We build RF matching networks for transmitters and dielectric heaters, and buy in the main tuning element. We want our own variable vacuum capacitor, turned by a motor or by hand.

1. Volume 1,000 a year. Factory cost at most €1,100 each; dedicated tooling at most €60,000 in all.
2. Tunes from 40 pF or less to 900 pF or more.
3. At most 25 pF per shaft turn, and at most 60 turns end to end.
4. Works at 16 kV peak and passes a 25 kV peak test. At least 80 mm of outside surface between the poles.
5. Carries 190 A rms up to 2.5 MHz and 130 A at 13.56 MHz. Still air and the straps are the only cooling; no outside surface above 125 °C.
6. Fits within 200 mm diameter and 300 mm height, shaft included. At most 12 kg. It stands upright in a dry cabinet, shaft on top.
7. Each end bolts to our straps: six M6 on a 118 mm circle, contact land 106 to 130 mm. The upper strap has a 106 mm opening.
8. The shaft takes our 12 mm insulating coupling, which needs 15 mm of length. The shaft may be live.
9. Shaft torque at most 1.2 N·m. The setting must hold with the motor off.
10. A drive stalled at 2 N·m against either end of travel must do no damage, and the electrodes must never touch.
11. Sealed for life, with no pump. 20,000 full sweeps. The drive can be greased on site without losing the vacuum.
12. The maker is a vacuum-tube and power-component firm. It has machining, grinding, sheet forming, presses, vacuum furnaces, several kinds of welding, plating and clean assembly. Its suppliers cover castings, forgings, technical ceramics, glass, plastics, rubber, springs, seals, thin-walled metalwork and standard parts.

## Design

**What the numbers ask for**

The test voltage sets the gap between the electrodes. I want to test at 30 kV, above the required 25 kV, and keep the field near 20 kV/mm, so the gap is 1.5 mm. A 1 mm gap would already see 25 kV/mm at the customer's test, before any play.

One pair of cylinders 150 mm across with that gap gives 2.8 pF per millimetre of overlap. It would need over 320 mm of overlap for 900 pF, more than the whole height allowed. The electrodes must therefore be nested.

**Fourteen cans, thirteen gaps**

Seven fixed cans mesh with seven moving ones, at mean diameters from 94 to 146 mm. The thirteen gaps average 120 mm across: 13 × 0.00885 × π × 120 / 1.5 = 28.9 pF/mm. An overlap of 32 mm gives 926 pF before end effects. A 36 mm stroke then parts the rims by 4 mm.

I weighed two other counts:
- Four and four cans need about 56 mm of stroke. A bellows working over the same share of its length would grow by about 74 mm, which takes the unit past the 300 mm height limit.
- Ten and ten reach the 200 mm diameter limit and tune at 35 pF a turn with the same thread.

The cans are 0.5 mm copper. Walls of 1 mm would push the outermost can to 159 mm and the whole envelope out with it. Fully rounded rims ease the field.

Fourteen sizes decide the process. Draw dies at perhaps €6,000 each would cost €84,000, over the tooling limit. Spinning needs only simple formers, and the rims and holes are then turned. Each set centres on a spigot 83.94 mm across, through 84 mm holes.

**An envelope that survives the furnace**

Glass would stand a 450 °C bake but not a silver-copper braze near 780 °C, so the insulator is glazed alumina, 170 by 154 mm and 90 mm long. That length covers the 80 mm of surface.

The sleeves at its ends must carry RF. An iron-nickel-cobalt alloy matches the ceramic's expansion but is magnetic and lossy, so I use copper. Over the braze cycle copper moves about 1.4 mm more than alumina on this diameter. The sleeve's last 12 mm is therefore thinned to 1 mm, and to 0.8 mm at the tip, so that it yields instead of the ceramic.

The end plates are copper forgings, turned, with 5 mm webs. As a freely held disc, the web sees about 30 MPa under one atmosphere. Brazed copper can yield not far above that, so the web's yield and creep when hot must be worked out before release. Only the upper plate is thicker, 15 mm in a ring under the dome's screws, so those blind holes never reach the vacuum. Plates 15 mm thick all over would add about 2.8 kg to a 10 kg unit and miss the mass limit. Thin lips at the rims take the closing welds.

**Motion through the wall**

A sliding or rotating seal leaks in time, and this unit has no pump. A bellows makes every vacuum seal static. It is 316L, 0.15 mm thick, 74 by 50 mm, with air inside.

Bare steel is only 0.15 mm of poor conductor. At 2.5 MHz it would lose about twelve times as much as a skin depth of copper, so each face carries 0.06 mm of copper against a skin depth of 0.04 mm.

Standing on the moving plate, the bellows would have to close to 62% of its longest length. I hang a 39 mm deep copper cup inside the cans and stand the bellows in it. It then works between 134 and 98 mm, or 73%, about a free length of 122 mm.

**Using the atmosphere as the return spring**

One atmosphere on the 62 mm mean diameter gives 0.101 × π/4 × 62² = 305 N, pushing the moving cans in. The bellows' own spring adds an estimated -60 to 110 N and the moving weight about 20 N. I design for 450 N. In service this force never reverses, so it takes up the backlash.

**One thread for rate, torque and holding**

M10 × 0.75 gives 21.7 pF a turn and 48 turns. A 1 mm lead gives 28.9 pF, too coarse; a 0.5 mm lead needs 72 turns.

With friction of 0.15 the thread needs about 0.43 N·m at 450 N. A thread cut on the 28 mm pull shaft itself would need 1.13 N·m before bearing friction. The lead angle is 1.4°, and the thread would run back only below a friction of 0.022, so it holds its setting.

The tin-bronze nut has 31 mm of thread, which bears 0.9 MPa. The stainless screw hangs in a double-row angular contact bearing, because the load reverses at the inward stop.

**Keeping the cans concentric and the folds straight**

A chromium-copper pull shaft, 27.94 mm, slides in a honed phosphor-bronze guide of 28 mm bore with over 100 mm of bearing length. The guide's outside stands 0.53 mm from the bellows' bore. It keeps the folds from squirming and carries their heat to the upper plate. When the bellows is longest, its lowest 37 mm hangs free below the guide; I estimate that this short span stands 1.4 bar, still to be tested. A key pin in the shaft's keyway keeps drive torque off the bellows.

**Stops that spare the electrodes**

Inward, the nut's flange lands on the guide's flange with at least 4 mm still left between can rims and floors. At 2 N·m and a friction of 0.1 the screw pushes up with about 3 kN. Three M4 screws tightened to 1.2 N·m clamp the dome with about 4.5 kN, which exceeds that. Slicker grease or preload lost in the soft copper could still open the joint, so both have to be calculated.

Outward, the nut's boss meets the bearing's lock nut, and that force stays within the screw. With the nut removed, a circlip on the pull shaft catches the slide after 0.5 mm.

**The drive housing and the ends**

The dome is gravity die-cast aluminium. It centres on the guide's flange and passes through the strap's opening. Working load presses it onto the plate.

The terminal rings are turned from copper tube, with M6 threads 9 mm deep. The lower one stands 3 mm beyond the welded rim, so a flat strap clears the weld.

A 6 mm copper exhaust tube is pinched shut after pumping, laid over below the terminal face and capped in rubber. Silicone bands guard the ceramic's edges.

Bearing, lock nut, circlip and screws are bought.

**Order of assembly**

1. Braze three groups: the fixed end; the ceramic with its sleeves; the moving head with bellows and upper plate.
2. Fit the guide, with its key pin already in it, and the circlip.
3. Hold the slide right out with a split collar, so the cans don't mesh, and weld both rims.
4. Pump, bake, pinch off, leak test, silver the outside and condition in steps to 33 kV.
5. Add oil, greased nut, screw, bearing and dome. Tighten the dome with the nut run right up, which lines up the bearing.
6. Fit cap, bands and label.

**Check against the brief**

1. Cost: neither the unit nor its tooling is costed yet, and both must be before release. Spun cans, a cast dome and bought drive parts serve it.
2. Range: the top is met, with 926 pF from overlap alone and an estimated 997 pF in all. The low end is estimated at 33 pF, to be tested.
3. Tuning: met, 21.7 pF a turn and 48 turns.
4. Voltage: to be tested. Stacked plays could cut a gap to 1.2 mm, or 21 kV/mm at 25 kV. Surface length is met, 90 mm.
5. Current and heat: to be tested. I estimate 215 A at 2.7 MHz and 145 A at 13.56 MHz, with the upper plate near 105 °C.
6. Size and mass: met, 176 mm across, 265 mm high, 10 kg.
7. Straps: met, six M6 on a 118 mm circle in a 106 to 130 mm ring with 0.5 mm chamfers. The dome's lugs lie within 98 mm, inside the 106 mm opening.
8. Coupling: met, 17 mm of shaft with a flat.
9. Torque: estimated at 0.45 N·m, to be tested. Holding is met by the lead angle.
10. Stall: the stops keep the cans apart; damage at 2 N·m is to be tested.
11. Life: 20,000 sweeps are to be tested. Sealing for life isn't shown: leak rate and outgassing must be set against the 1.7 litres of vacuum. Greasing is met, since the whole drive is on the air side.

The bellows is the weak spot. It takes most of the loss, its lowest folds may reach 250 °C, and its copper is strained at every sweep. Its fatigue life at that heat, plating included, needs a sum before any release. Brazed copper is soft, so knocks dent it. A leaking unit is replaced, not repaired. The guide's vent opens in the floor of its oil well, so some oil can drain into the bellows, on the air side, towards those hot folds. That stays open: a standpipe must lift the vent's mouth above the oil, and it isn't in the model yet.

design.py (build123d, millimetres) builds the pieces and their assembly, and ends with product, the parts list, where each made piece names the folder of its shop programs. Its other words: bodies: what moves as one, the first standing still; joins: how the copies of a body hold; joints: a tree, each at 0 in the pose drawn; stops: copies that meet at the end of a range; couples: gears, screws, belts and cables; springs: their two ends; order: each copy with the way it comes from, and how far; show: about six seconds of the product at work; part_of: the larger machine; yearly: how many are made in a year; spec: the ratings, loads, sizes and flows of such a product; fills: oil, gas, sand, potting or vacuum in a vessel, not drawn.

FILE: design.py
"""Ceramic variable vacuum capacitor, 35 to 1000 pF, 30 kV test, 18 kV working, 215 A.

Full voltage and full current meet at 2.7 MHz; above that, skin loss limits the current (145 A at 13.56 MHz).
"""
from math import cos, pi, radians, sin, tan

from build123d import *


BRAZE_GAP, PLAY = 0.06, 0.06  # on the diameter of a brazed seat, and of a slide or spigot
EDGE = 0.5

# Envelope
CERAMIC_D, CERAMIC_Z, CERAMIC_H = 170, 31, 90
CERAMIC_BORE = 154
CERAMIC_TOP = CERAMIC_Z + CERAMIC_H
HOUSING_D, LOWER_RIM, UPPER_RIM = 160, 3, 182
RIM_D, RIM_H, BEAD_H, LIP_BORE, NECK_ANGLE, NECK_R = 158, 2.5, 1, 152, 25, 4
HOUSING_T = 2
SEAL_BORE, SEAL_H, SEAL_D, SEAL_TIP = 158, 12, 159.6, 3  # a thin edge that yields to the ceramic
RECESS_D, RECESS_H = SEAL_D + BRAZE_GAP, 1.5
LOWER_EDGE, UPPER_EDGE = CERAMIC_Z + RECESS_H, CERAMIC_TOP - RECESS_H
LOWER_HOUSING_H, UPPER_HOUSING_H = LOWER_EDGE - LOWER_RIM - BEAD_H, UPPER_RIM - BEAD_H - UPPER_EDGE
PLATE_D, PLATE_T, WELL = 155, 5, 10  # the end plates lie a well's depth inside the rims
LOWER_FACE, UPPER_FACE = LOWER_RIM + WELL, UPPER_RIM - WELL
BAND_D, BAND_BORE, BAND_H, BAND_LIP, BAND_R = 176, 162, 11, 2, 1
BAND_STRETCH = 0.4
LABEL_W, LABEL_H, LABEL_T, LABEL_R, LABEL_Z, LABEL_AT = 66, 28, 0.2, 2, 149, -73

# Terminals: six ISO M6 holes in each ring, tightened to 3 N m in the soft copper
RING_D, RING_BORE, UPPER_RING_H = 130, 106, 20
LOWER_RING_H, RING_SEAT = LOWER_FACE, 0.5
TERMINAL_M, TERMINAL_PCD, TERMINAL_N, TERMINAL_AT = 6, 118, 6, 30
TERMINAL_DEPTH = 9

# Electrodes: thirteen gaps give 28.9 pF a millimetre of overlap
CANS, CAN_T, CAN_R, CAN_HOLE = 7, 0.5, 1.5, 84
FIRST_CAN_D, GAP, END_GAP = 94, 1.5, 4
OVERLAP, STROKE = 32, 36
CAN_PITCH, STACK = 2 * (GAP + CAN_T), CANS * CAN_T
SPIGOT_D, SPIGOT_BORE, SPIGOT_H, SPIGOT_R = CAN_HOLE - BRAZE_GAP, 78, 6, 1  # centres a set of cans
CAN_H = STACK + END_GAP + OVERLAP
FIXED_Z = LOWER_FACE + PLATE_T
MOVING_Z = FIXED_Z + 2 * CAN_H - OVERLAP
MOVING_D, MOVING_T, MOVING_R = 140, 3, 2
CUP_BORE, CUP_T, CUP_R, CUP_NECK, CUP_SEAT, CUP_Z = 78, 2, 4, 81, 0.5, 29
CUP_H = MOVING_Z + MOVING_T - CUP_Z

# Bellows: its lower cuff is brazed over the cuff ring, its upper one in a socket of the upper plate
BELLOWS_D, BELLOWS_BORE, BELLOWS_FREE, BELLOWS_H, CUFF_H = 74, 50, 122, 134, 3
CUFF_RING_D, CUFF_RING_T = 54, 1.5
BELLOWS_Z = CUP_Z + CUFF_RING_T
MIDDLE_T = UPPER_FACE - BELLOWS_Z - BELLOWS_H
BOSS_D, BOSS_BORE, BOSS_T = 104, 76, 15  # the upper plate is thick under the dome's screws

# Guide: it fills the bellows, so that the folds can't squirm and their heat crosses to it
GUIDE_BORE, GUIDE_D, GUIDE_L, NOSE_R = 28, BELLOWS_BORE - 1, 102, 3
HEAD_D, HEAD_H, GUIDE_PCD, GUIDE_AT = 66, 4, 56, 30  # its flange also centres the dome
OIL_WELL_D, OIL_WELL_H = 41, 4.5
PULL_D, PULL_BORE = GUIDE_BORE - PLAY, 14
PULL_Z, NUT_Z = CUP_Z - CUP_SEAT, UPPER_FACE + HEAD_H
PULL_H = NUT_Z - PULL_Z
PIN_D, PIN_TIGHT, PIN_L, PIN_TIP, PIN_Z = 4, 0.03, 12.5, 11.5, -4.5
KEYWAY_W, KEYWAY_FLOOR, KEYWAY_L = 4.2, 11, STROKE + HEAD_H - PIN_Z + PIN_D
CLIP_BORE, CLIP_D, CLIP_T, CLIP_GROOVE, CLIP_LAND = 26.6, 33, 1.5, 1.6, 2.5  # DIN 471, size 28
CLIP_GAP, CLIP_LUG, CLIP_EYE = 3, 4.6, 2
VENT_D, VENT_R, GUIDE_VENT_Z, DOME_VENT_Z, PULL_VENT_Z = 2.5, 18.5, -10, 9, -32  # the air side breathes here

# Drive: ISO M10 x 0.75 lead thread, ISO 15 bearing 3201, shaft end for a 12 mm coupling
LEAD_M, LEAD = 10, 0.75
NUT_D, NUT_T, NUT_BODY, NUT_L, NUT_SEAT = 46, 4, 15, 25, 26
GREASE_CUP_D, GREASE_CUP_H = 12.5, 3
NUT_M, NUT_PCD, NUT_SCREW_L, NUT_DEPTH, NUT_AT = 3, 21.5, 10, 7, 60
SHAFT_D, SHAFT_TOP, COLLAR_D, COLLAR_PROUD = 12, 265, 15, 1
SHAFT_END_D = SHAFT_D - 0.02  # slips into the coupling
FLAT_DEPTH, FLAT_L = 1, 14  # for the coupling's set screw
BEARING_BORE, BEARING_MID, BEARING_D, BEARING_W = 12, 18.4, 32, 15.9
JOURNAL_D, SHOULDER_D, SHOULDER_H = BEARING_BORE + 0.01, 17, 1.5
LOCK_M, LOCK_NUT_D, LOCK_NUT_FACE, LOCK_NUT_H, SLOT_W, SLOT_H = 12, 22, 17, 4, 3, 2  # ISO 2982, KM1
FINE_PITCH, RELIEF_W, RELIEF_H = 1, 2, 0.7
RETAINER_M, RETAINER_BORE, RETAINER_T = 40, 26, 5
SPANNER_D, SPANNER_PCD = 3, 32  # for a pin spanner

# Dome
DOME_D, DOME_H, DOME_R, DOME_HOLE = 71, 75, 24, 15.5
DOME_BORE, DOME_FILLET, CROWN, DRAFT = 64, 3, 22, 2
POCKET_D, POCKET_H, RACE_RELIEF = 50, 1.5, 2
SKIRT_D, LUG_W, LUG_T, LUG_PCD, LUG_AT = 78, 12, 6, 86, 90
SCREWS, SCREW_M, SCREW_DEPTH, DOME_SCREW_L = 3, 4, 11.5, 16
SEAT_H = DOME_H - CROWN
BEARING_Z = UPPER_FACE + SEAT_H
SCREW_UP, SCREW_DOWN = SHAFT_TOP - BEARING_Z, BEARING_Z - NUT_Z + NUT_SEAT
LOCK_THREAD_L = LOCK_NUT_H + FINE_PITCH
NUT_TOP = BEARING_Z - LOCK_NUT_H - STROKE - NUT_Z

# Exhaust tube and its cap
EXHAUST_R, EXHAUST_AT, EXHAUST_WAY, CAP_D = 47, 69, -45, 11
CAP_H, CAP_T, CAP_R, CAP_PLAY = 14, 2, 1, 0.1
TUBE_D, TUBE_T, TUBE_RISE, TUBE_R, TUBE_BEND, TUBE_RUN, TAPER_H, PINCH_H = 6, 1, 2, 8, 90, 10, 6, 2
TUBE_SEAT = BOSS_T + 5  # its mouth stands clear of the braze
TUBE_BORE, TUBE_HOLE, PINCH_W = TUBE_D - 2 * TUBE_T, TUBE_D + 0.1, pi * (TUBE_D - TUBE_T) / 2 + TUBE_T

PITCH = {3: 0.5, 4: 0.7, 6: 1}
CLEARANCE = {3: 3.4, 4: 4.5}
ON_BASE = (Align.CENTER, Align.CENTER, Align.MIN)


def polar(r, angle):
    return r * cos(radians(angle)), r * sin(radians(angle))


def bolt_circle(d, start, count=SCREWS):
    return [polar(d / 2, start + 360 * i / count) for i in range(count)]


TERMINAL_HOLES = bolt_circle(TERMINAL_PCD, TERMINAL_AT, TERMINAL_N)
LUG_HOLES = bolt_circle(LUG_PCD, LUG_AT)
GUIDE_HOLES = bolt_circle(GUIDE_PCD, GUIDE_AT)
SPANNER_HOLES = bolt_circle(SPANNER_PCD, 0, 2)
NUT_HOLES = bolt_circle(NUT_PCD, NUT_AT)
EXHAUST = polar(EXHAUST_R, EXHAUST_AT)
PAST_BEND = Pos(TUBE_R, 0, TUBE_RISE) * Rot(0, TUBE_BEND, 0) * Pos(-TUBE_R, 0, 0)


def section(*steps):
    """Half section of a round piece, from steps of (bore, diameter, lower z, upper z)."""
    with BuildSketch() as half:
        for bore, d, low, high in steps:
            with Locations((bore / 2, low)):
                Rectangle((d - bore) / 2, high - low, align=Align.MIN)
    return half.sketch


def corners(sketch, *places):
    """The corners of a half section at places of (diameter, z)."""
    return [sketch.vertices().sort_by_distance((d / 2, z, 0))[0] for d, z in places]


def drill_depth(m, depth):
    return depth + 2 * PITCH[m]


def tapped_hole(m, depth):
    """A blind tapped hole, from z = 0 downward."""
    with BuildPart() as hole:
        with BuildSketch(Plane.XZ):
            add(section((0, m, -depth, 0), (0, m - PITCH[m], -drill_depth(m, depth), 0)))
        revolve()
    return hole.part


def radial_hole(d, z, start=0, way=1):
    """A hole from the radius start out along +x, or along -x."""
    with BuildPart() as hole:
        with BuildSketch(Plane.YZ.offset(way * start)):
            with Locations((0, z)):
                Circle(d / 2)
        extrude(amount=way * DOME_D)
    return hole.part


def tube(bore, d, height):
    with BuildPart() as piece:
        Cylinder(d / 2, height, align=ON_BASE)
        Hole(bore / 2)
    return piece.part


def make_insulator(stock=0):
    """A ground recess in each end centres a housing; its thin edge only tightens there as it heats for the braze."""
    with BuildPart() as piece:
        with BuildSketch(Plane.XZ) as half:
            add(section((CERAMIC_BORE, CERAMIC_D, -stock, CERAMIC_H + stock)))
            chamfer(half.vertices().group_by(Axis.X)[-1], EDGE + stock)
            for z in -stock, CERAMIC_H - RECESS_H + stock:
                add(section((0, RECESS_D - 2 * stock, z, z + RECESS_H)), mode=Mode.SUBTRACT)
        revolve()
    return piece.part


def housing_outline(height, top, inset):
    """Half section of all that lies an inset within the housing's spun outside, up to z = top."""
    d, neck_d = HOUSING_D - 2 * inset, RIM_D - 2 * inset
    neck = height - RIM_H - inset * tan(radians(NECK_ANGLE / 2))
    shoulder = neck - (d - neck_d) / 2 / tan(radians(NECK_ANGLE))
    with BuildSketch() as half:
        Polygon((0, 0), (d / 2, 0), (d / 2, shoulder), (neck_d / 2, neck), (neck_d / 2, top), (0, top), align=None)
        fillet(corners(half, (d, shoulder)), NECK_R + HOUSING_T - inset)
        fillet(corners(half, (neck_d, neck)), NECK_R + inset)
    return half.sketch


def make_housing(height):
    """A spun sleeve, with its thin seal edge at z = 0 and a neck that is bored for the end plate."""
    with BuildPart() as piece:
        with BuildSketch(Plane.XZ) as half:
            add(housing_outline(height, height, 0))
            add(housing_outline(height, height, HOUSING_T), mode=Mode.SUBTRACT)
            add(section((0, PLATE_D, 0, height), (0, SEAL_BORE, 0, SEAL_H), (SEAL_D, CERAMIC_D, 0, SEAL_TIP)),
                mode=Mode.SUBTRACT)
            chamfer(corners(half, (PLATE_D, height), (HOUSING_D - 2 * HOUSING_T, SEAL_H)), EDGE)
        revolve()
    return piece.part


def end_plate():
    """A pan whose lip hangs on the housing's neck by a bead for the weld; the terminal ring's seat is z = 0."""
    with BuildPart() as piece:
        with BuildSketch(Plane.XZ) as half:
            d = PLATE_D - PLAY
            add(section((0, d, -PLATE_T, 0), (RING_D + BRAZE_GAP, d, 0, RING_SEAT), (LIP_BORE, d, 0, WELL),
                        (LIP_BORE, RIM_D, WELL - BEAD_H, WELL)))
            chamfer(corners(half, (d, -PLATE_T)), 2 * EDGE)
        revolve()
    return piece.part


def make_lower_plate():
    with BuildPart() as piece:
        add(end_plate())
        with BuildSketch(Plane.XZ) as spigot:
            add(section((SPIGOT_BORE, SPIGOT_D, -PLATE_T - SPIGOT_H, -PLATE_T)))
            fillet(spigot.vertices().group_by(Axis.Y)[0], SPIGOT_R)
        revolve()
    return piece.part


def make_upper_plate():
    with BuildPart() as piece:
        add(end_plate())
        with BuildSketch(Plane.XZ):
            add(section((0, BOSS_D, -MIDDLE_T, -PLATE_T), (BELLOWS_D + BRAZE_GAP, BOSS_D, -MIDDLE_T - CUFF_H, -PLATE_T),
                        (BOSS_BORE, BOSS_D, -BOSS_T, -PLATE_T)))
        revolve()
        Hole(GUIDE_D / 2)
        with Locations(EXHAUST):
            Hole(TUBE_HOLE / 2)
        with Locations(*GUIDE_HOLES):
            Hole(NUT_M / 2)  # these open inside the bellows' cuff, on the air side
        with Locations(*LUG_HOLES):
            add(tapped_hole(SCREW_M, SCREW_DEPTH), mode=Mode.SUBTRACT)
    return piece.part


def make_terminal_ring(height):
    with BuildPart() as piece:
        add(tube(RING_BORE, RING_D, height))
        chamfer(piece.edges().group_by(Axis.Z)[-1], EDGE)
        with Locations(*[(x, y, height) for x, y in TERMINAL_HOLES]):
            add(tapped_hole(TERMINAL_M, TERMINAL_DEPTH), mode=Mode.SUBTRACT)
    return piece.part


def spun_cup(bore, depth, wall, radius, rim=0):
    """A cup of even wall, with the inside of its floor at z = 0."""
    with BuildPart() as piece:
        with BuildSketch(Plane.XZ) as half:
            d = bore + 2 * wall
            add(section((0, d, -wall, 0), (bore, d, 0, depth - rim)))
            if rim:
                with Locations(((bore + wall) / 2, depth - rim)):
                    Circle(rim)
            fillet(corners(half, (bore, 0)), radius)
            fillet(corners(half, (d, -wall)), radius + wall)
        revolve()
    return piece.part


def can_size(n, fixed):
    """Bore and depth of a set's can number n, from 0 at the outside."""
    mean_d = FIRST_CAN_D + CAN_PITCH * (2 * (CANS - 1 - n) + fixed)
    return mean_d - CAN_T, CAN_H - (n + 1) * CAN_T


def make_can(n, fixed):
    """Its rim is fully rounded, to ease the field."""
    with BuildPart() as piece:
        add(spun_cup(*can_size(n, fixed), CAN_T, CAN_R, rim=CAN_T / 2))
        Hole(CAN_HOLE / 2)
    return piece.part


def make_moving_plate():
    with BuildPart() as piece:
        with BuildSketch(Plane.XZ) as half:
            add(section((CUP_NECK, MOVING_D, 0, MOVING_T), (CUP_NECK, SPIGOT_D, -SPIGOT_H, 0)))
            fillet(corners(half, (SPIGOT_D, -SPIGOT_H)), SPIGOT_R)
            fillet(corners(half, (MOVING_D, MOVING_T)), MOVING_R)  # eases the field at the edge
        revolve()
    return piece.part


def make_bellows_cup():
    """Lets the bellows reach down inside the cans; its floor is closed."""
    with BuildPart() as piece:
        add(spun_cup(CUP_BORE, CUP_H, CUP_T, CUP_R))
        with BuildSketch(Plane.XZ):
            add(section((CUP_NECK - BRAZE_GAP, CAN_HOLE, CUP_H - MOVING_T - SPIGOT_H, CUP_H),
                        (0, GUIDE_BORE, -CUP_SEAT, 0)))
        revolve(mode=Mode.SUBTRACT)
    return piece.part


def make_cuff_ring():
    """Lies on the cup's floor round the pull shaft; the bellows' lower cuff stands on its shoulder at z = 0."""
    with BuildPart() as piece:
        with BuildSketch(Plane.XZ) as half:
            add(section((GUIDE_BORE, CUFF_RING_D, -CUFF_RING_T, 0), (GUIDE_BORE, BELLOWS_BORE - BRAZE_GAP, 0, CUFF_H)))
            chamfer(corners(half, (BELLOWS_BORE, CUFF_H)), EDGE)
        revolve()
    return piece.part


def make_bellows():
    return tube(BELLOWS_BORE, BELLOWS_D, BELLOWS_H)


def make_pull_shaft():
    """Its top face is z = 0. It also leads the moving electrode's heat to the guide."""
    with BuildPart() as piece:
        with BuildSketch(Plane.XZ) as half:
            add(section((0, PULL_D, -PULL_H, -CLIP_LAND - CLIP_GROOVE), (0, CLIP_BORE, -PULL_H, 0),
                        (0, PULL_D, -CLIP_LAND, 0)))
            chamfer(corners(half, (PULL_D, 0)), EDGE)
        revolve()
        CounterBoreHole(PULL_BORE / 2, NUT_BODY / 2, NUT_SEAT)
        with BuildSketch(Plane.YZ.offset(KEYWAY_FLOOR)):
            SlotOverall(2 * KEYWAY_L, KEYWAY_W, rotation=90)
        extrude(amount=PULL_D, mode=Mode.SUBTRACT)
        add(radial_hole(VENT_D, PULL_VENT_Z), mode=Mode.SUBTRACT)
        with Locations(*NUT_HOLES):
            add(tapped_hole(NUT_M, NUT_DEPTH), mode=Mode.SUBTRACT)
    return piece.part


def make_guide_tube():
    """Its flange lies on the upper plate at z = 0; the rounded nose passes the bellows' folds."""
    with BuildPart() as piece:
        with BuildSketch(Plane.XZ) as half:
            add(section((GUIDE_BORE, GUIDE_D - PLAY, -GUIDE_L, 0), (GUIDE_BORE, HEAD_D - PLAY, 0, HEAD_H)))
            add(section((0, OIL_WELL_D, HEAD_H - OIL_WELL_H, HEAD_H)), mode=Mode.SUBTRACT)
            chamfer(corners(half, (GUIDE_BORE, -GUIDE_L), (HEAD_D, HEAD_H)), EDGE)
            fillet(corners(half, (GUIDE_D, -GUIDE_L)), NOSE_R)
        revolve()
        add([radial_hole(PIN_D, PIN_Z), radial_hole(VENT_D, GUIDE_VENT_Z, VENT_R, -1)], mode=Mode.SUBTRACT)
        with Locations((-VENT_R, 0)):
            Hole(VENT_D / 2, VENT_D - GUIDE_VENT_Z)
        with Locations(*GUIDE_HOLES):
            Hole(CLEARANCE[NUT_M] / 2)
    return piece.part


def make_stop_ring():
    """Lands in the guide's oil well half a millimetre past the stroke, and holds the electrode while the nut is off."""
    with BuildPart() as piece:
        with BuildSketch():
            eyes = [(side * (CLIP_GAP + CLIP_LUG) / 2, (CLIP_BORE + CLIP_LUG) / 2) for side in (-1, 1)]
            Circle(CLIP_D / 2)
            with Locations(*eyes):
                Circle(CLIP_LUG / 2)
                Circle(CLIP_EYE / 2, mode=Mode.SUBTRACT)
            Circle(CLIP_BORE / 2, mode=Mode.SUBTRACT)
            Rectangle(CLIP_GAP + EDGE, CLIP_D, align=(Align.CENTER, Align.MIN), mode=Mode.SUBTRACT)
        extrude(amount=CLIP_T)
    return piece.part


def make_drive_nut():
    """Its flange ends the inward stroke, and its boss, which holds a store of grease, the outward one."""
    with BuildPart() as piece:
        with BuildSketch(Plane.XZ) as half:
            add(section((LEAD_M, NUT_D, 0, NUT_T), (LEAD_M, NUT_BODY - PLAY, -NUT_L, NUT_TOP)))
            add(section((0, GREASE_CUP_D, NUT_TOP - GREASE_CUP_H, NUT_TOP)), mode=Mode.SUBTRACT)
            chamfer(corners(half, (NUT_D, NUT_T), (NUT_BODY, -NUT_L)), EDGE)
        revolve()
        with Locations(*NUT_HOLES):
            Hole(CLEARANCE[NUT_M] / 2)
        with Locations((-VENT_R, 0)):
            Hole(VENT_D / 2)
    return piece.part


def make_lead_screw():
    """The bearing's lower face is z = 0; the screw hangs on it by its shoulder."""
    with BuildPart() as piece:
        with BuildSketch(Plane.XZ) as half:
            add(section((0, SHAFT_END_D, BEARING_W, SCREW_UP),
                        (0, COLLAR_D, BEARING_W, CROWN + COLLAR_PROUD),
                        (0, SHOULDER_D, BEARING_W, BEARING_W + SHOULDER_H),
                        (0, JOURNAL_D, RELIEF_W, BEARING_W),
                        (0, LOCK_M - 2 * RELIEF_H, 0, RELIEF_W),
                        (0, LOCK_M, -LOCK_THREAD_L, 0),
                        (0, LEAD_M - 2 * RELIEF_H, -SCREW_DOWN, 0),
                        (0, LEAD_M, -SCREW_DOWN, -LOCK_THREAD_L - RELIEF_W)))
            chamfer(corners(half, (SHAFT_END_D, SCREW_UP), (LOCK_M, -LOCK_THREAD_L), (LEAD_M, -SCREW_DOWN)), EDGE)
        revolve()
        with Locations((0, SHAFT_D / 2, SCREW_UP)):
            Box(SHAFT_D, 2 * FLAT_DEPTH, 2 * FLAT_L, mode=Mode.SUBTRACT)
    return piece.part


def dome_foot(height):
    """The cast skirt with its three lugs."""
    with BuildPart() as foot:
        with BuildSketch() as outline:
            Circle(SKIRT_D / 2)
            with PolarLocations((LUG_PCD - LUG_W) / 2, SCREWS, LUG_AT):
                SlotCenterToCenter(LUG_W, LUG_W)
            fillet(outline.vertices().sort_by_distance((0, 0, 0))[:2 * SCREWS], DOME_FILLET)
        extrude(amount=height, taper=DRAFT)
    return foot.part


def dome_hollow(low):
    """The cast inside, from its mouth at z = low."""
    ceiling, slope = SEAT_H - RETAINER_T - POCKET_H, tan(radians(DRAFT))
    with BuildPart() as hollow:
        with Locations((0, 0, low)):
            Cone(DOME_BORE / 2 - low * slope, DOME_BORE / 2 - ceiling * slope, ceiling - low, align=ON_BASE)
        fillet(hollow.edges().sort_by(Axis.Z)[-1], DOME_FILLET)
    return hollow.part


def make_dome():
    with BuildPart() as piece:
        with BuildSketch(Plane.XZ) as half:
            add(section((0, DOME_D, 0, DOME_H)))
            fillet(corners(half, (DOME_D, DOME_H)), DOME_R)
        revolve()
        add(dome_foot(LUG_T))
        add(dome_hollow(0), mode=Mode.SUBTRACT)
        with BuildSketch(Plane.XZ):
            add(section((0, HEAD_D, 0, HEAD_H + EDGE), (0, POCKET_D, 0, SEAT_H - RETAINER_T), (0, RETAINER_M, 0, SEAT_H),
                        (0, RETAINER_M + EDGE, SEAT_H, SEAT_H + RELIEF_W), (0, BEARING_D, 0, SEAT_H + BEARING_W),
                        (0, RETAINER_BORE, 0, SEAT_H + BEARING_W + RACE_RELIEF), (0, DOME_HOLE, 0, DOME_H)))
        revolve(mode=Mode.SUBTRACT)
        add(radial_hole(VENT_D, DOME_VENT_Z), mode=Mode.SUBTRACT)
        with Locations(*LUG_HOLES):
            Hole(CLEARANCE[SCREW_M] / 2)
    return piece.part


def make_retainer():
    """A threaded ring that clamps the bearing's outer ring in the dome."""
    with BuildPart() as piece:
        Cylinder(RETAINER_M / 2, RETAINER_T, align=ON_BASE)
        chamfer(piece.edges().filter_by(GeomType.CIRCLE), EDGE)
        Hole(RETAINER_BORE / 2)
        with Locations(*SPANNER_HOLES):
            Hole(SPANNER_D / 2)
    return piece.part


def make_exhaust_tube():
    """Pinched off upright, 12 above the terminal ring, where the jaws have room, and then laid over inside the ring."""
    neck, flat = (Plane(PAST_BEND).offset(run) for run in (TUBE_RUN, TUBE_RUN + TAPER_H))
    with BuildPart() as piece:
        with BuildSketch(neck):
            Circle(TUBE_D / 2)
        with BuildSketch(flat) as pinch:
            Ellipse(PINCH_W / 2, TUBE_T)
        loft()
        extrude(pinch.sketch, PINCH_H)
        with BuildSketch(neck):
            Circle(TUBE_BORE / 2)
        with BuildSketch(flat):
            Ellipse(PINCH_W / 2 - TUBE_T, TUBE_T / 10)
        loft(mode=Mode.SUBTRACT)
        add(PAST_BEND * tube(TUBE_BORE, TUBE_D, TUBE_RUN))
        with BuildSketch(Plane.XY.offset(TUBE_RISE)) as wall:
            Circle(TUBE_D / 2)
            Circle(TUBE_BORE / 2, mode=Mode.SUBTRACT)
        revolve(axis=Axis((TUBE_R, 0, TUBE_RISE), (0, 1, 0)), revolution_arc=TUBE_BEND)
        extrude(wall.sketch, -TUBE_RISE - TUBE_SEAT)
    return piece.part


def make_tube_cap():
    """Guards the pinch."""
    with BuildPart() as piece:
        Cylinder(CAP_D / 2, CAP_H, align=ON_BASE)
        fillet(piece.edges().sort_by(Axis.Z)[-1], CAP_R)
        with BuildSketch():
            Circle((TUBE_D + CAP_PLAY) / 2)
            Ellipse((PINCH_W + CAP_PLAY) / 2, TUBE_D / 2 - EDGE)
        extrude(amount=CAP_H - CAP_T, mode=Mode.SUBTRACT)
    return piece.part


def make_band():
    """Guards the ceramic's edge; its lip lies on the end face at z = 0."""
    with BuildPart() as piece:
        with BuildSketch(Plane.XZ) as half:
            add(section((BAND_BORE, BAND_D, 0, BAND_LIP), (CERAMIC_D - BAND_STRETCH, BAND_D, BAND_LIP - BAND_H, 0)))
            fillet(half.vertices().group_by(Axis.X)[-1], BAND_R)
        revolve()
    return piece.part


def make_label():
    with BuildPart() as piece:
        with BuildSketch(Plane.YZ):
            RectangleRounded(HOUSING_D * sin(LABEL_W / HOUSING_D), LABEL_H, LABEL_R)
        extrude(amount=HOUSING_D)
        Cylinder(HOUSING_D / 2 + LABEL_T, LABEL_H, mode=Mode.INTERSECT)
        Hole(HOUSING_D / 2)
    return piece.part


def make_screw(m, length):
    head_d, key = {3: (5.5, 2.5), 4: (7, 3)}[m]
    with BuildPart() as piece:
        with BuildSketch(Plane.XZ):
            add(section((0, head_d, 0, m), (0, m, -length, 0)))
        revolve()
        with BuildSketch(Plane.XY.offset(m)):
            RegularPolygon(key / 2, 6, major_radius=False)
        extrude(amount=-m / 2, mode=Mode.SUBTRACT)
    return piece.part


def make_lock_nut():
    """The face that bears on the inner ring is z = 0."""
    with BuildPart() as piece:
        with BuildSketch(Plane.XZ):
            bevel = (LOCK_NUT_D - LOCK_NUT_FACE) / 2 * tan(radians(30))
            Polygon((0, 0), (0, -LOCK_NUT_H), (LOCK_NUT_D / 2, -LOCK_NUT_H), (LOCK_NUT_D / 2, -bevel),
                    (LOCK_NUT_FACE / 2, 0), align=None)
        revolve()
        Hole(LOCK_M / 2)
        with PolarLocations(LOCK_NUT_D / 2, 4):
            Box(2 * SLOT_H, SLOT_W, 2 * LOCK_NUT_H, mode=Mode.SUBTRACT)
    return piece.part


def make_key_pin():
    """Keeps the screw's torque off the bellows; the upper plate's bore shuts it in."""
    with BuildPart() as piece:
        Cylinder((PIN_D + PIN_TIGHT) / 2, PIN_L, align=ON_BASE)
        chamfer(piece.edges().sort_by(Axis.Z)[0], EDGE / 2)
    return piece.part


if __name__ == "__main__":
    over, port = Rot(180, 0, 0), Pos(*EXHAUST, UPPER_FACE) * Rot(0, 0, EXHAUST_WAY)
    fixed = [Pos(0, 0, FIXED_Z + (n + 1) * CAN_T) * make_can(n, True) for n in range(CANS)]
    moving = [Pos(0, 0, MOVING_Z - (n + 1) * CAN_T) * over * make_can(n, False) for n in range(CANS)]
    assembly = Compound(children=[
        Pos(0, 0, CERAMIC_Z) * make_insulator(),  # Insulator-1
        Pos(0, 0, LOWER_EDGE) * over * make_housing(LOWER_HOUSING_H),  # Lower housing-1
        Pos(0, 0, UPPER_EDGE) * make_housing(UPPER_HOUSING_H),  # Upper housing-1
        Pos(0, 0, LOWER_FACE) * over * make_lower_plate(),  # Lower plate-1
        Pos(0, 0, UPPER_FACE) * make_upper_plate(),  # Upper plate-1
        Pos(0, 0, LOWER_FACE) * over * make_terminal_ring(LOWER_RING_H),  # Lower terminal ring-1
        Pos(0, 0, UPPER_FACE) * make_terminal_ring(UPPER_RING_H),  # Upper terminal ring-1
        fixed[0],  # Fixed can A-1
        fixed[1],  # Fixed can B-1
        fixed[2],  # Fixed can C-1
        fixed[3],  # Fixed can D-1
        fixed[4],  # Fixed can E-1
        fixed[5],  # Fixed can F-1
        fixed[6],  # Fixed can G-1
        moving[0],  # Moving can A-1
        moving[1],  # Moving can B-1
        moving[2],  # Moving can C-1
        moving[3],  # Moving can D-1
        moving[4],  # Moving can E-1
        moving[5],  # Moving can F-1
        moving[6],  # Moving can G-1
        Pos(0, 0, MOVING_Z) * make_moving_plate(),  # Moving plate-1
        Pos(0, 0, CUP_Z) * make_bellows_cup(),  # Bellows cup-1
        Pos(0, 0, BELLOWS_Z) * make_cuff_ring(),  # Cuff ring-1
        Pos(0, 0, BELLOWS_Z) * make_bellows(),  # Bellows-1
        Pos(0, 0, NUT_Z) * make_pull_shaft(),  # Pull shaft-1
        Pos(0, 0, UPPER_FACE) * make_guide_tube(),  # Guide tube-1
        Pos(PIN_TIP, 0, UPPER_FACE + PIN_Z) * Rot(0, 90, 0) * make_key_pin(),  # Key pin-1
        *[Pos(x, y, UPPER_FACE + HEAD_H) * make_screw(NUT_M, NUT_SCREW_L) for x, y in GUIDE_HOLES],  # Guide screw
        Pos(0, 0, NUT_Z - CLIP_LAND - CLIP_T) * make_stop_ring(),  # Stop ring-1
        Pos(0, 0, NUT_Z) * make_drive_nut(),  # Drive nut-1
        *[Pos(x, y, NUT_Z + NUT_T) * make_screw(NUT_M, NUT_SCREW_L) for x, y in NUT_HOLES],  # Nut screw
        Pos(0, 0, BEARING_Z) * make_lead_screw(),  # Lead screw-1
        Pos(0, 0, BEARING_Z) * tube(BEARING_BORE, BEARING_MID, BEARING_W),  # Bearing inner ring-1
        Pos(0, 0, BEARING_Z) * tube(BEARING_MID + 0.1, BEARING_D, BEARING_W),  # Bearing outer ring-1
        Pos(0, 0, BEARING_Z) * make_lock_nut(),  # Lock nut-1
        Pos(0, 0, BEARING_Z - RETAINER_T) * make_retainer(),  # Retainer-1
        Pos(0, 0, UPPER_FACE) * make_dome(),  # Dome-1
        *[Pos(x, y, UPPER_FACE + LUG_T) * make_screw(SCREW_M, DOME_SCREW_L) for x, y in LUG_HOLES],  # Dome screw
        port * make_exhaust_tube(),  # Exhaust tube-1
        port * PAST_BEND * Pos(0, 0, TUBE_RUN + TAPER_H + PINCH_H + CAP_T - CAP_H) * make_tube_cap(),  # Tube cap-1
        Pos(0, 0, CERAMIC_Z) * over * make_band(),  # Band-1
        Pos(0, 0, CERAMIC_TOP) * make_band(),  # Band-2
        Pos(0, 0, LABEL_Z) * Rot(0, 0, LABEL_AT) * make_label(),  # Label-1
    ])

COPPER, UP, DOWN = "copper OFHC", [0, 0, 1], [0, 0, -1]
FIXED_CANS = [f"Fixed can {letter}-1" for letter in "ABCDEFG"]
MOVING_CANS = [f"Moving can {letter}-1" for letter in "ABCDEFG"]
SCREWED = {"Nut screw": "Pull shaft-1", "Dome screw": "Upper plate-1"}  # to 1.2 N m
BEARING = {"bought": "double-row angular contact ball bearing 3201-2RS, 12 x 32 x 15.9", "finish": "steel"}
FULL_TURN = 360 * STROKE / LEAD
AIR_FORCE = 450  # newtons on the drive: the atmosphere, the squeezed bellows and the moving weight
TORQUE, STALL = 1.2, 2  # newton metres at the shaft: rated, and a hand against a stop


def made(name, material, finish, **more):
    return {name: {"folder": name.lower().replace(" ", "_"), "material": material, "finish": finish, **more}}


def thread(male, d, pitch, low, high):
    return {"male": male, "d": d, "pitch": pitch, "from": [0, 0, low], "to": [0, 0, high]}


def screws(name):
    return [f"{name}-{i + 1}" for i in range(SCREWS)]


def brazed(*chain):
    return [[a, b, "braze"] for a, b in zip(chain, chain[1:])]


def put(way, travel, *copies):
    return {"put": list(copies), "from": way, "travel": travel}


product = {
    "name": "Variable vacuum capacitor",
    "yearly": 1000,
    "pieces": {
        **made("Insulator", "ceramic Al2O3", "#e4e6f4 glazed ceramic"),
        **made("Lower housing", COPPER, "silver"),
        **made("Upper housing", COPPER, "silver"),
        **made("Lower plate", COPPER, "silver"),
        **made("Upper plate", COPPER, "silver"),
        **made("Lower terminal ring", COPPER, "silver"),
        **made("Upper terminal ring", COPPER, "silver"),
        **{name: piece for can in FIXED_CANS + MOVING_CANS for name, piece in made(can[:-2], COPPER, "copper").items()},
        **made("Moving plate", COPPER, "copper"),
        **made("Bellows cup", COPPER, "copper"),
        **made("Cuff ring", COPPER, "copper"),
        **made("Bellows", "stainless steel 316L", "copper"),
        **made("Pull shaft", "copper CuCr1Zr", "nickel"),
        **made("Guide tube", "phosphor bronze", "bronze"),
        **made("Key pin", "phosphor bronze", "bronze"),
        **made("Drive nut", "bronze CuSn12", "bronze",
               threads=[thread(False, LEAD_M, LEAD, -NUT_L, NUT_TOP - GREASE_CUP_H)]),
        **made("Lead screw", "stainless steel 303", "stainless steel",
               threads=[thread(True, LEAD_M, LEAD, -SCREW_DOWN, -LOCK_THREAD_L - RELIEF_W),
                        thread(True, LOCK_M, FINE_PITCH, -LOCK_THREAD_L, 0)]),
        **made("Retainer", "stainless steel 304", "stainless steel",
               threads=[thread(True, RETAINER_M, FINE_PITCH, 0, RETAINER_T)]),
        **made("Dome", "aluminium A356", "#b01c28 paint",
               threads=[thread(False, RETAINER_M, FINE_PITCH, SEAT_H - RETAINER_T, SEAT_H)]),
        **made("Exhaust tube", COPPER, "copper", set=True),
        **made("Tube cap", "rubber EPDM", "black rubber"),
        **made("Band", "silicone", "#666978 rubber"),
        **made("Label", "PET", "#d2daf5 plastic"),
        "Bearing inner ring": BEARING,
        "Bearing outer ring": BEARING,
        "Lock nut": {"bought": "slotted lock nut KM1, M12 x 1", "finish": "steel",
                     "threads": [thread(False, LOCK_M, FINE_PITCH, -LOCK_NUT_H, 0)]},
        "Stop ring": {"bought": "circlip DIN 471 28 x 1.5, stainless", "finish": "stainless steel"},
        "Nut screw": {"bought": f"ISO4762 M{NUT_M}x{NUT_SCREW_L}", "finish": "stainless steel"},
        "Guide screw": {"bought": f"ISO4762 M{NUT_M}x{NUT_SCREW_L}", "finish": "stainless steel"},
        "Dome screw": {"bought": f"ISO4762 M{SCREW_M}x{DOME_SCREW_L}"},
    },
    "bodies": {
        "frame": ["Insulator-1"],
        "shaft": ["Lead screw-1", "Bearing inner ring-1", "Lock nut-1"],
        "electrode": ["Pull shaft-1", "Bellows cup-1", "Cuff ring-1", "Moving plate-1", *MOVING_CANS, "Stop ring-1",
                      "Drive nut-1", *screws("Nut screw")],
    },
    "joins": [
        *brazed("Lower housing-1", "Insulator-1", "Upper housing-1"),  # edge seals, filleted in the metallised recesses
        *brazed("Lower terminal ring-1", "Lower plate-1", *FIXED_CANS),  # spacers hold the cans apart in the furnace
        *brazed("Pull shaft-1", "Bellows cup-1", "Moving plate-1", *MOVING_CANS),
        *brazed("Pull shaft-1", "Cuff ring-1", "Bellows cup-1"),
        *brazed("Upper terminal ring-1", "Upper plate-1", "Exhaust tube-1"),
        *brazed("Upper plate-1", "Bellows-1"),  # at free length; its lower cuff is brazed on the cuff ring too
        ["Lower plate-1", "Lower housing-1", "weld"],  # TIG edge welds close the envelope
        ["Upper plate-1", "Upper housing-1", "weld"],
        ["Key pin-1", "Guide tube-1", "press"],
        ["Stop ring-1", "Pull shaft-1", "snap"],
        ["Bearing inner ring-1", "Lead screw-1", "press"],  # a light fit; the lock nut clamps it
        ["Lock nut-1", "Lead screw-1", "glue"],  # thread locker
        ["Retainer-1", "Dome-1", "glue"],
        *[[screw, held_in, "glue"] for name, held_in in SCREWED.items() for screw in screws(name)],
        ["Band-1", "Insulator-1", "glue"],  # RTV silicone, which also leaves no air to ionise
        ["Band-2", "Insulator-1", "glue"],
        ["Tube cap-1", "Exhaust tube-1", "glue"],  # filled with adhesive
        ["Label-1", "Upper housing-1", "glue"],
    ],
    "joints": [
        {"name": "tune", "type": "hinge", "on": "frame", "moves": "shaft", "at": [0, 0, BEARING_Z], "axis": DOWN,
         "range": [0, FULL_TURN]},
        {"name": "lift", "type": "slide", "on": "frame", "moves": "electrode", "at": [0, 0, UPPER_FACE], "axis": UP,
         "range": [0, STROKE]},
    ],
    "couples": [{"follows": "lift", "drive": "tune", "ratio": LEAD / 360, "between": ["Drive nut-1", "Lead screw-1"]}],
    "stops": [{"joint": "lift", "at": 0, "between": ["Drive nut-1", "Guide tube-1"]},
              {"joint": "lift", "at": STROKE, "between": ["Drive nut-1", "Lock nut-1"]}],
    # The atmosphere in the bellows returns the slide; its own spring adds -60 to 110 N
    "springs": [{"copy": "Bellows-1", "from": ["electrode", [0, 0, BELLOWS_Z]],
                 "to": ["frame", [0, 0, BELLOWS_Z + BELLOWS_H]]}],
    "fills": [{"in": "Insulator-1", "of": "vacuum", "litres": 1.7},
              {"in": "Drive nut-1", "of": "PFPE grease", "litres": 0.0001},
              {"in": "Guide tube-1", "of": "PFPE oil", "litres": 0.0003}],
    "order": [
        {"group": "fixed end", "steps": [
            {"put": ["Lower terminal ring-1"]}, put(UP, 20, "Lower plate-1"), *[put(UP, 50, can) for can in FIXED_CANS]]},
        {"group": "envelope", "steps": [
            {"put": ["Lower housing-1"]}, put(UP, 10, "Insulator-1"), put(UP, 10, "Upper housing-1")]},
        {"group": "brazed head", "steps": [
            {"put": ["Moving plate-1"]}, *[put(DOWN, 50, can) for can in MOVING_CANS], put(DOWN, 50, "Bellows cup-1"),
            put(UP, 50, "Cuff ring-1"), put(UP, 50, "Pull shaft-1"), put(UP, 160, "Bellows-1"),
            put(UP, 30, "Upper plate-1"), put(UP, 20, "Upper terminal ring-1"), put(UP, 30, "Exhaust tube-1")]},
        {"group": "guide", "steps": [{"put": ["Guide tube-1"]}, put([1, 0, 0], 25, "Key pin-1")]},
        {"group": "moving end", "steps": [
            {"put": ["@brazed head"]}, put(UP, 130, "@guide"), put(UP, 30, *screws("Guide screw")),
            put(UP, 30, "Stop ring-1")]},
        # A split collar under the stop ring holds the slide right out, so the cans mesh only after welding
        {"put": ["@fixed end"]}, put(UP, 70, "@envelope"), put(UP, 170, "@moving end"),
        # Pumped, baked in a vacuum oven, pinched off, silvered and conditioned in steps to 33 kV here
        # The guide's screws are tightened again; its well takes PFPE oil, the nut's thread and cup PFPE grease (250 C)
        put(UP, 50, "Drive nut-1"), put(UP, 30, *screws("Nut screw")),
        {"group": "drive", "steps": [
            {"put": ["Lead screw-1"]}, put(DOWN, 100, "Bearing inner ring-1", "Bearing outer ring-1"),
            put(DOWN, 80, "Lock nut-1"), put(UP, 110, "Dome-1"), put(DOWN, 80, "Retainer-1")]},
        put(UP, 50, "@drive"),  # its screw is turned into the nut
        put(UP, 30, *screws("Dome screw")),  # tightened with the nut run right up, which lines up the bearing
        put([*polar(1, EXHAUST_WAY), 0], CAP_H - CAP_T, "Tube cap-1"),
        put(DOWN, 45, "Band-1"), put(UP, 90, "Band-2"), put([*polar(1, LABEL_AT), 0], 20, "Label-1"),
    ],
    "show": [{"move": {"tune": FULL_TURN}, "seconds": 3.5}, {"move": {"tune": 0}, "seconds": 3.5}],
    "part_of": "RF matching network",
    "spec": {
        "size": [BAND_D, BAND_D, SHAFT_TOP], "grams": 10000,
        "volts": 18000, "watts": 100,  # peak RF working voltage and the greatest loss, not a supply
        "range_c": [-20, 125],
        "hot": {"Bellows-1": 250},  # only the folds below the guide, from 72 W at 215 A; guide 130, plate 105
        "mates": [[f"{end} terminal ring-1", face] for end in ("Upper", "Lower")
                  for face in (f"PCD {TERMINAL_PCD}", f"M{TERMINAL_M}")] + [["Lead screw-1", f"shaft {SHAFT_D}"]],
        "vacuum": ["Insulator-1", "Lower housing-1", "Upper housing-1", "Lower plate-1", "Upper plate-1", "Bellows-1",
                   "Bellows cup-1", "Cuff ring-1", "Moving plate-1", "Exhaust tube-1", *FIXED_CANS, *MOVING_CANS],
        "mbar": 1e-6, "bake_c": 450,  # before drive, oil and rubber go on
        "work": [{"drive": "tune", "by": "motor", "out": "lift", "travel": STROKE, "newtons": AIR_FORCE, "rated": 1000 * TORQUE}],
        "loads": [{"on": "Bellows cup-1", "newtons": AIR_FORCE, "way": DOWN}, {"joint": "tune", "newton_metres": STALL}],
        "flows": [{"of": "air", "bar": 0, "in": [1 - GUIDE_D / 2, 0, UPPER_FACE + GUIDE_VENT_Z],
                   "out": [DOME_D / 2 - 1, 0, UPPER_FACE + DOME_VENT_Z], "bore": 2}],  # the bellows breathes
    },
}
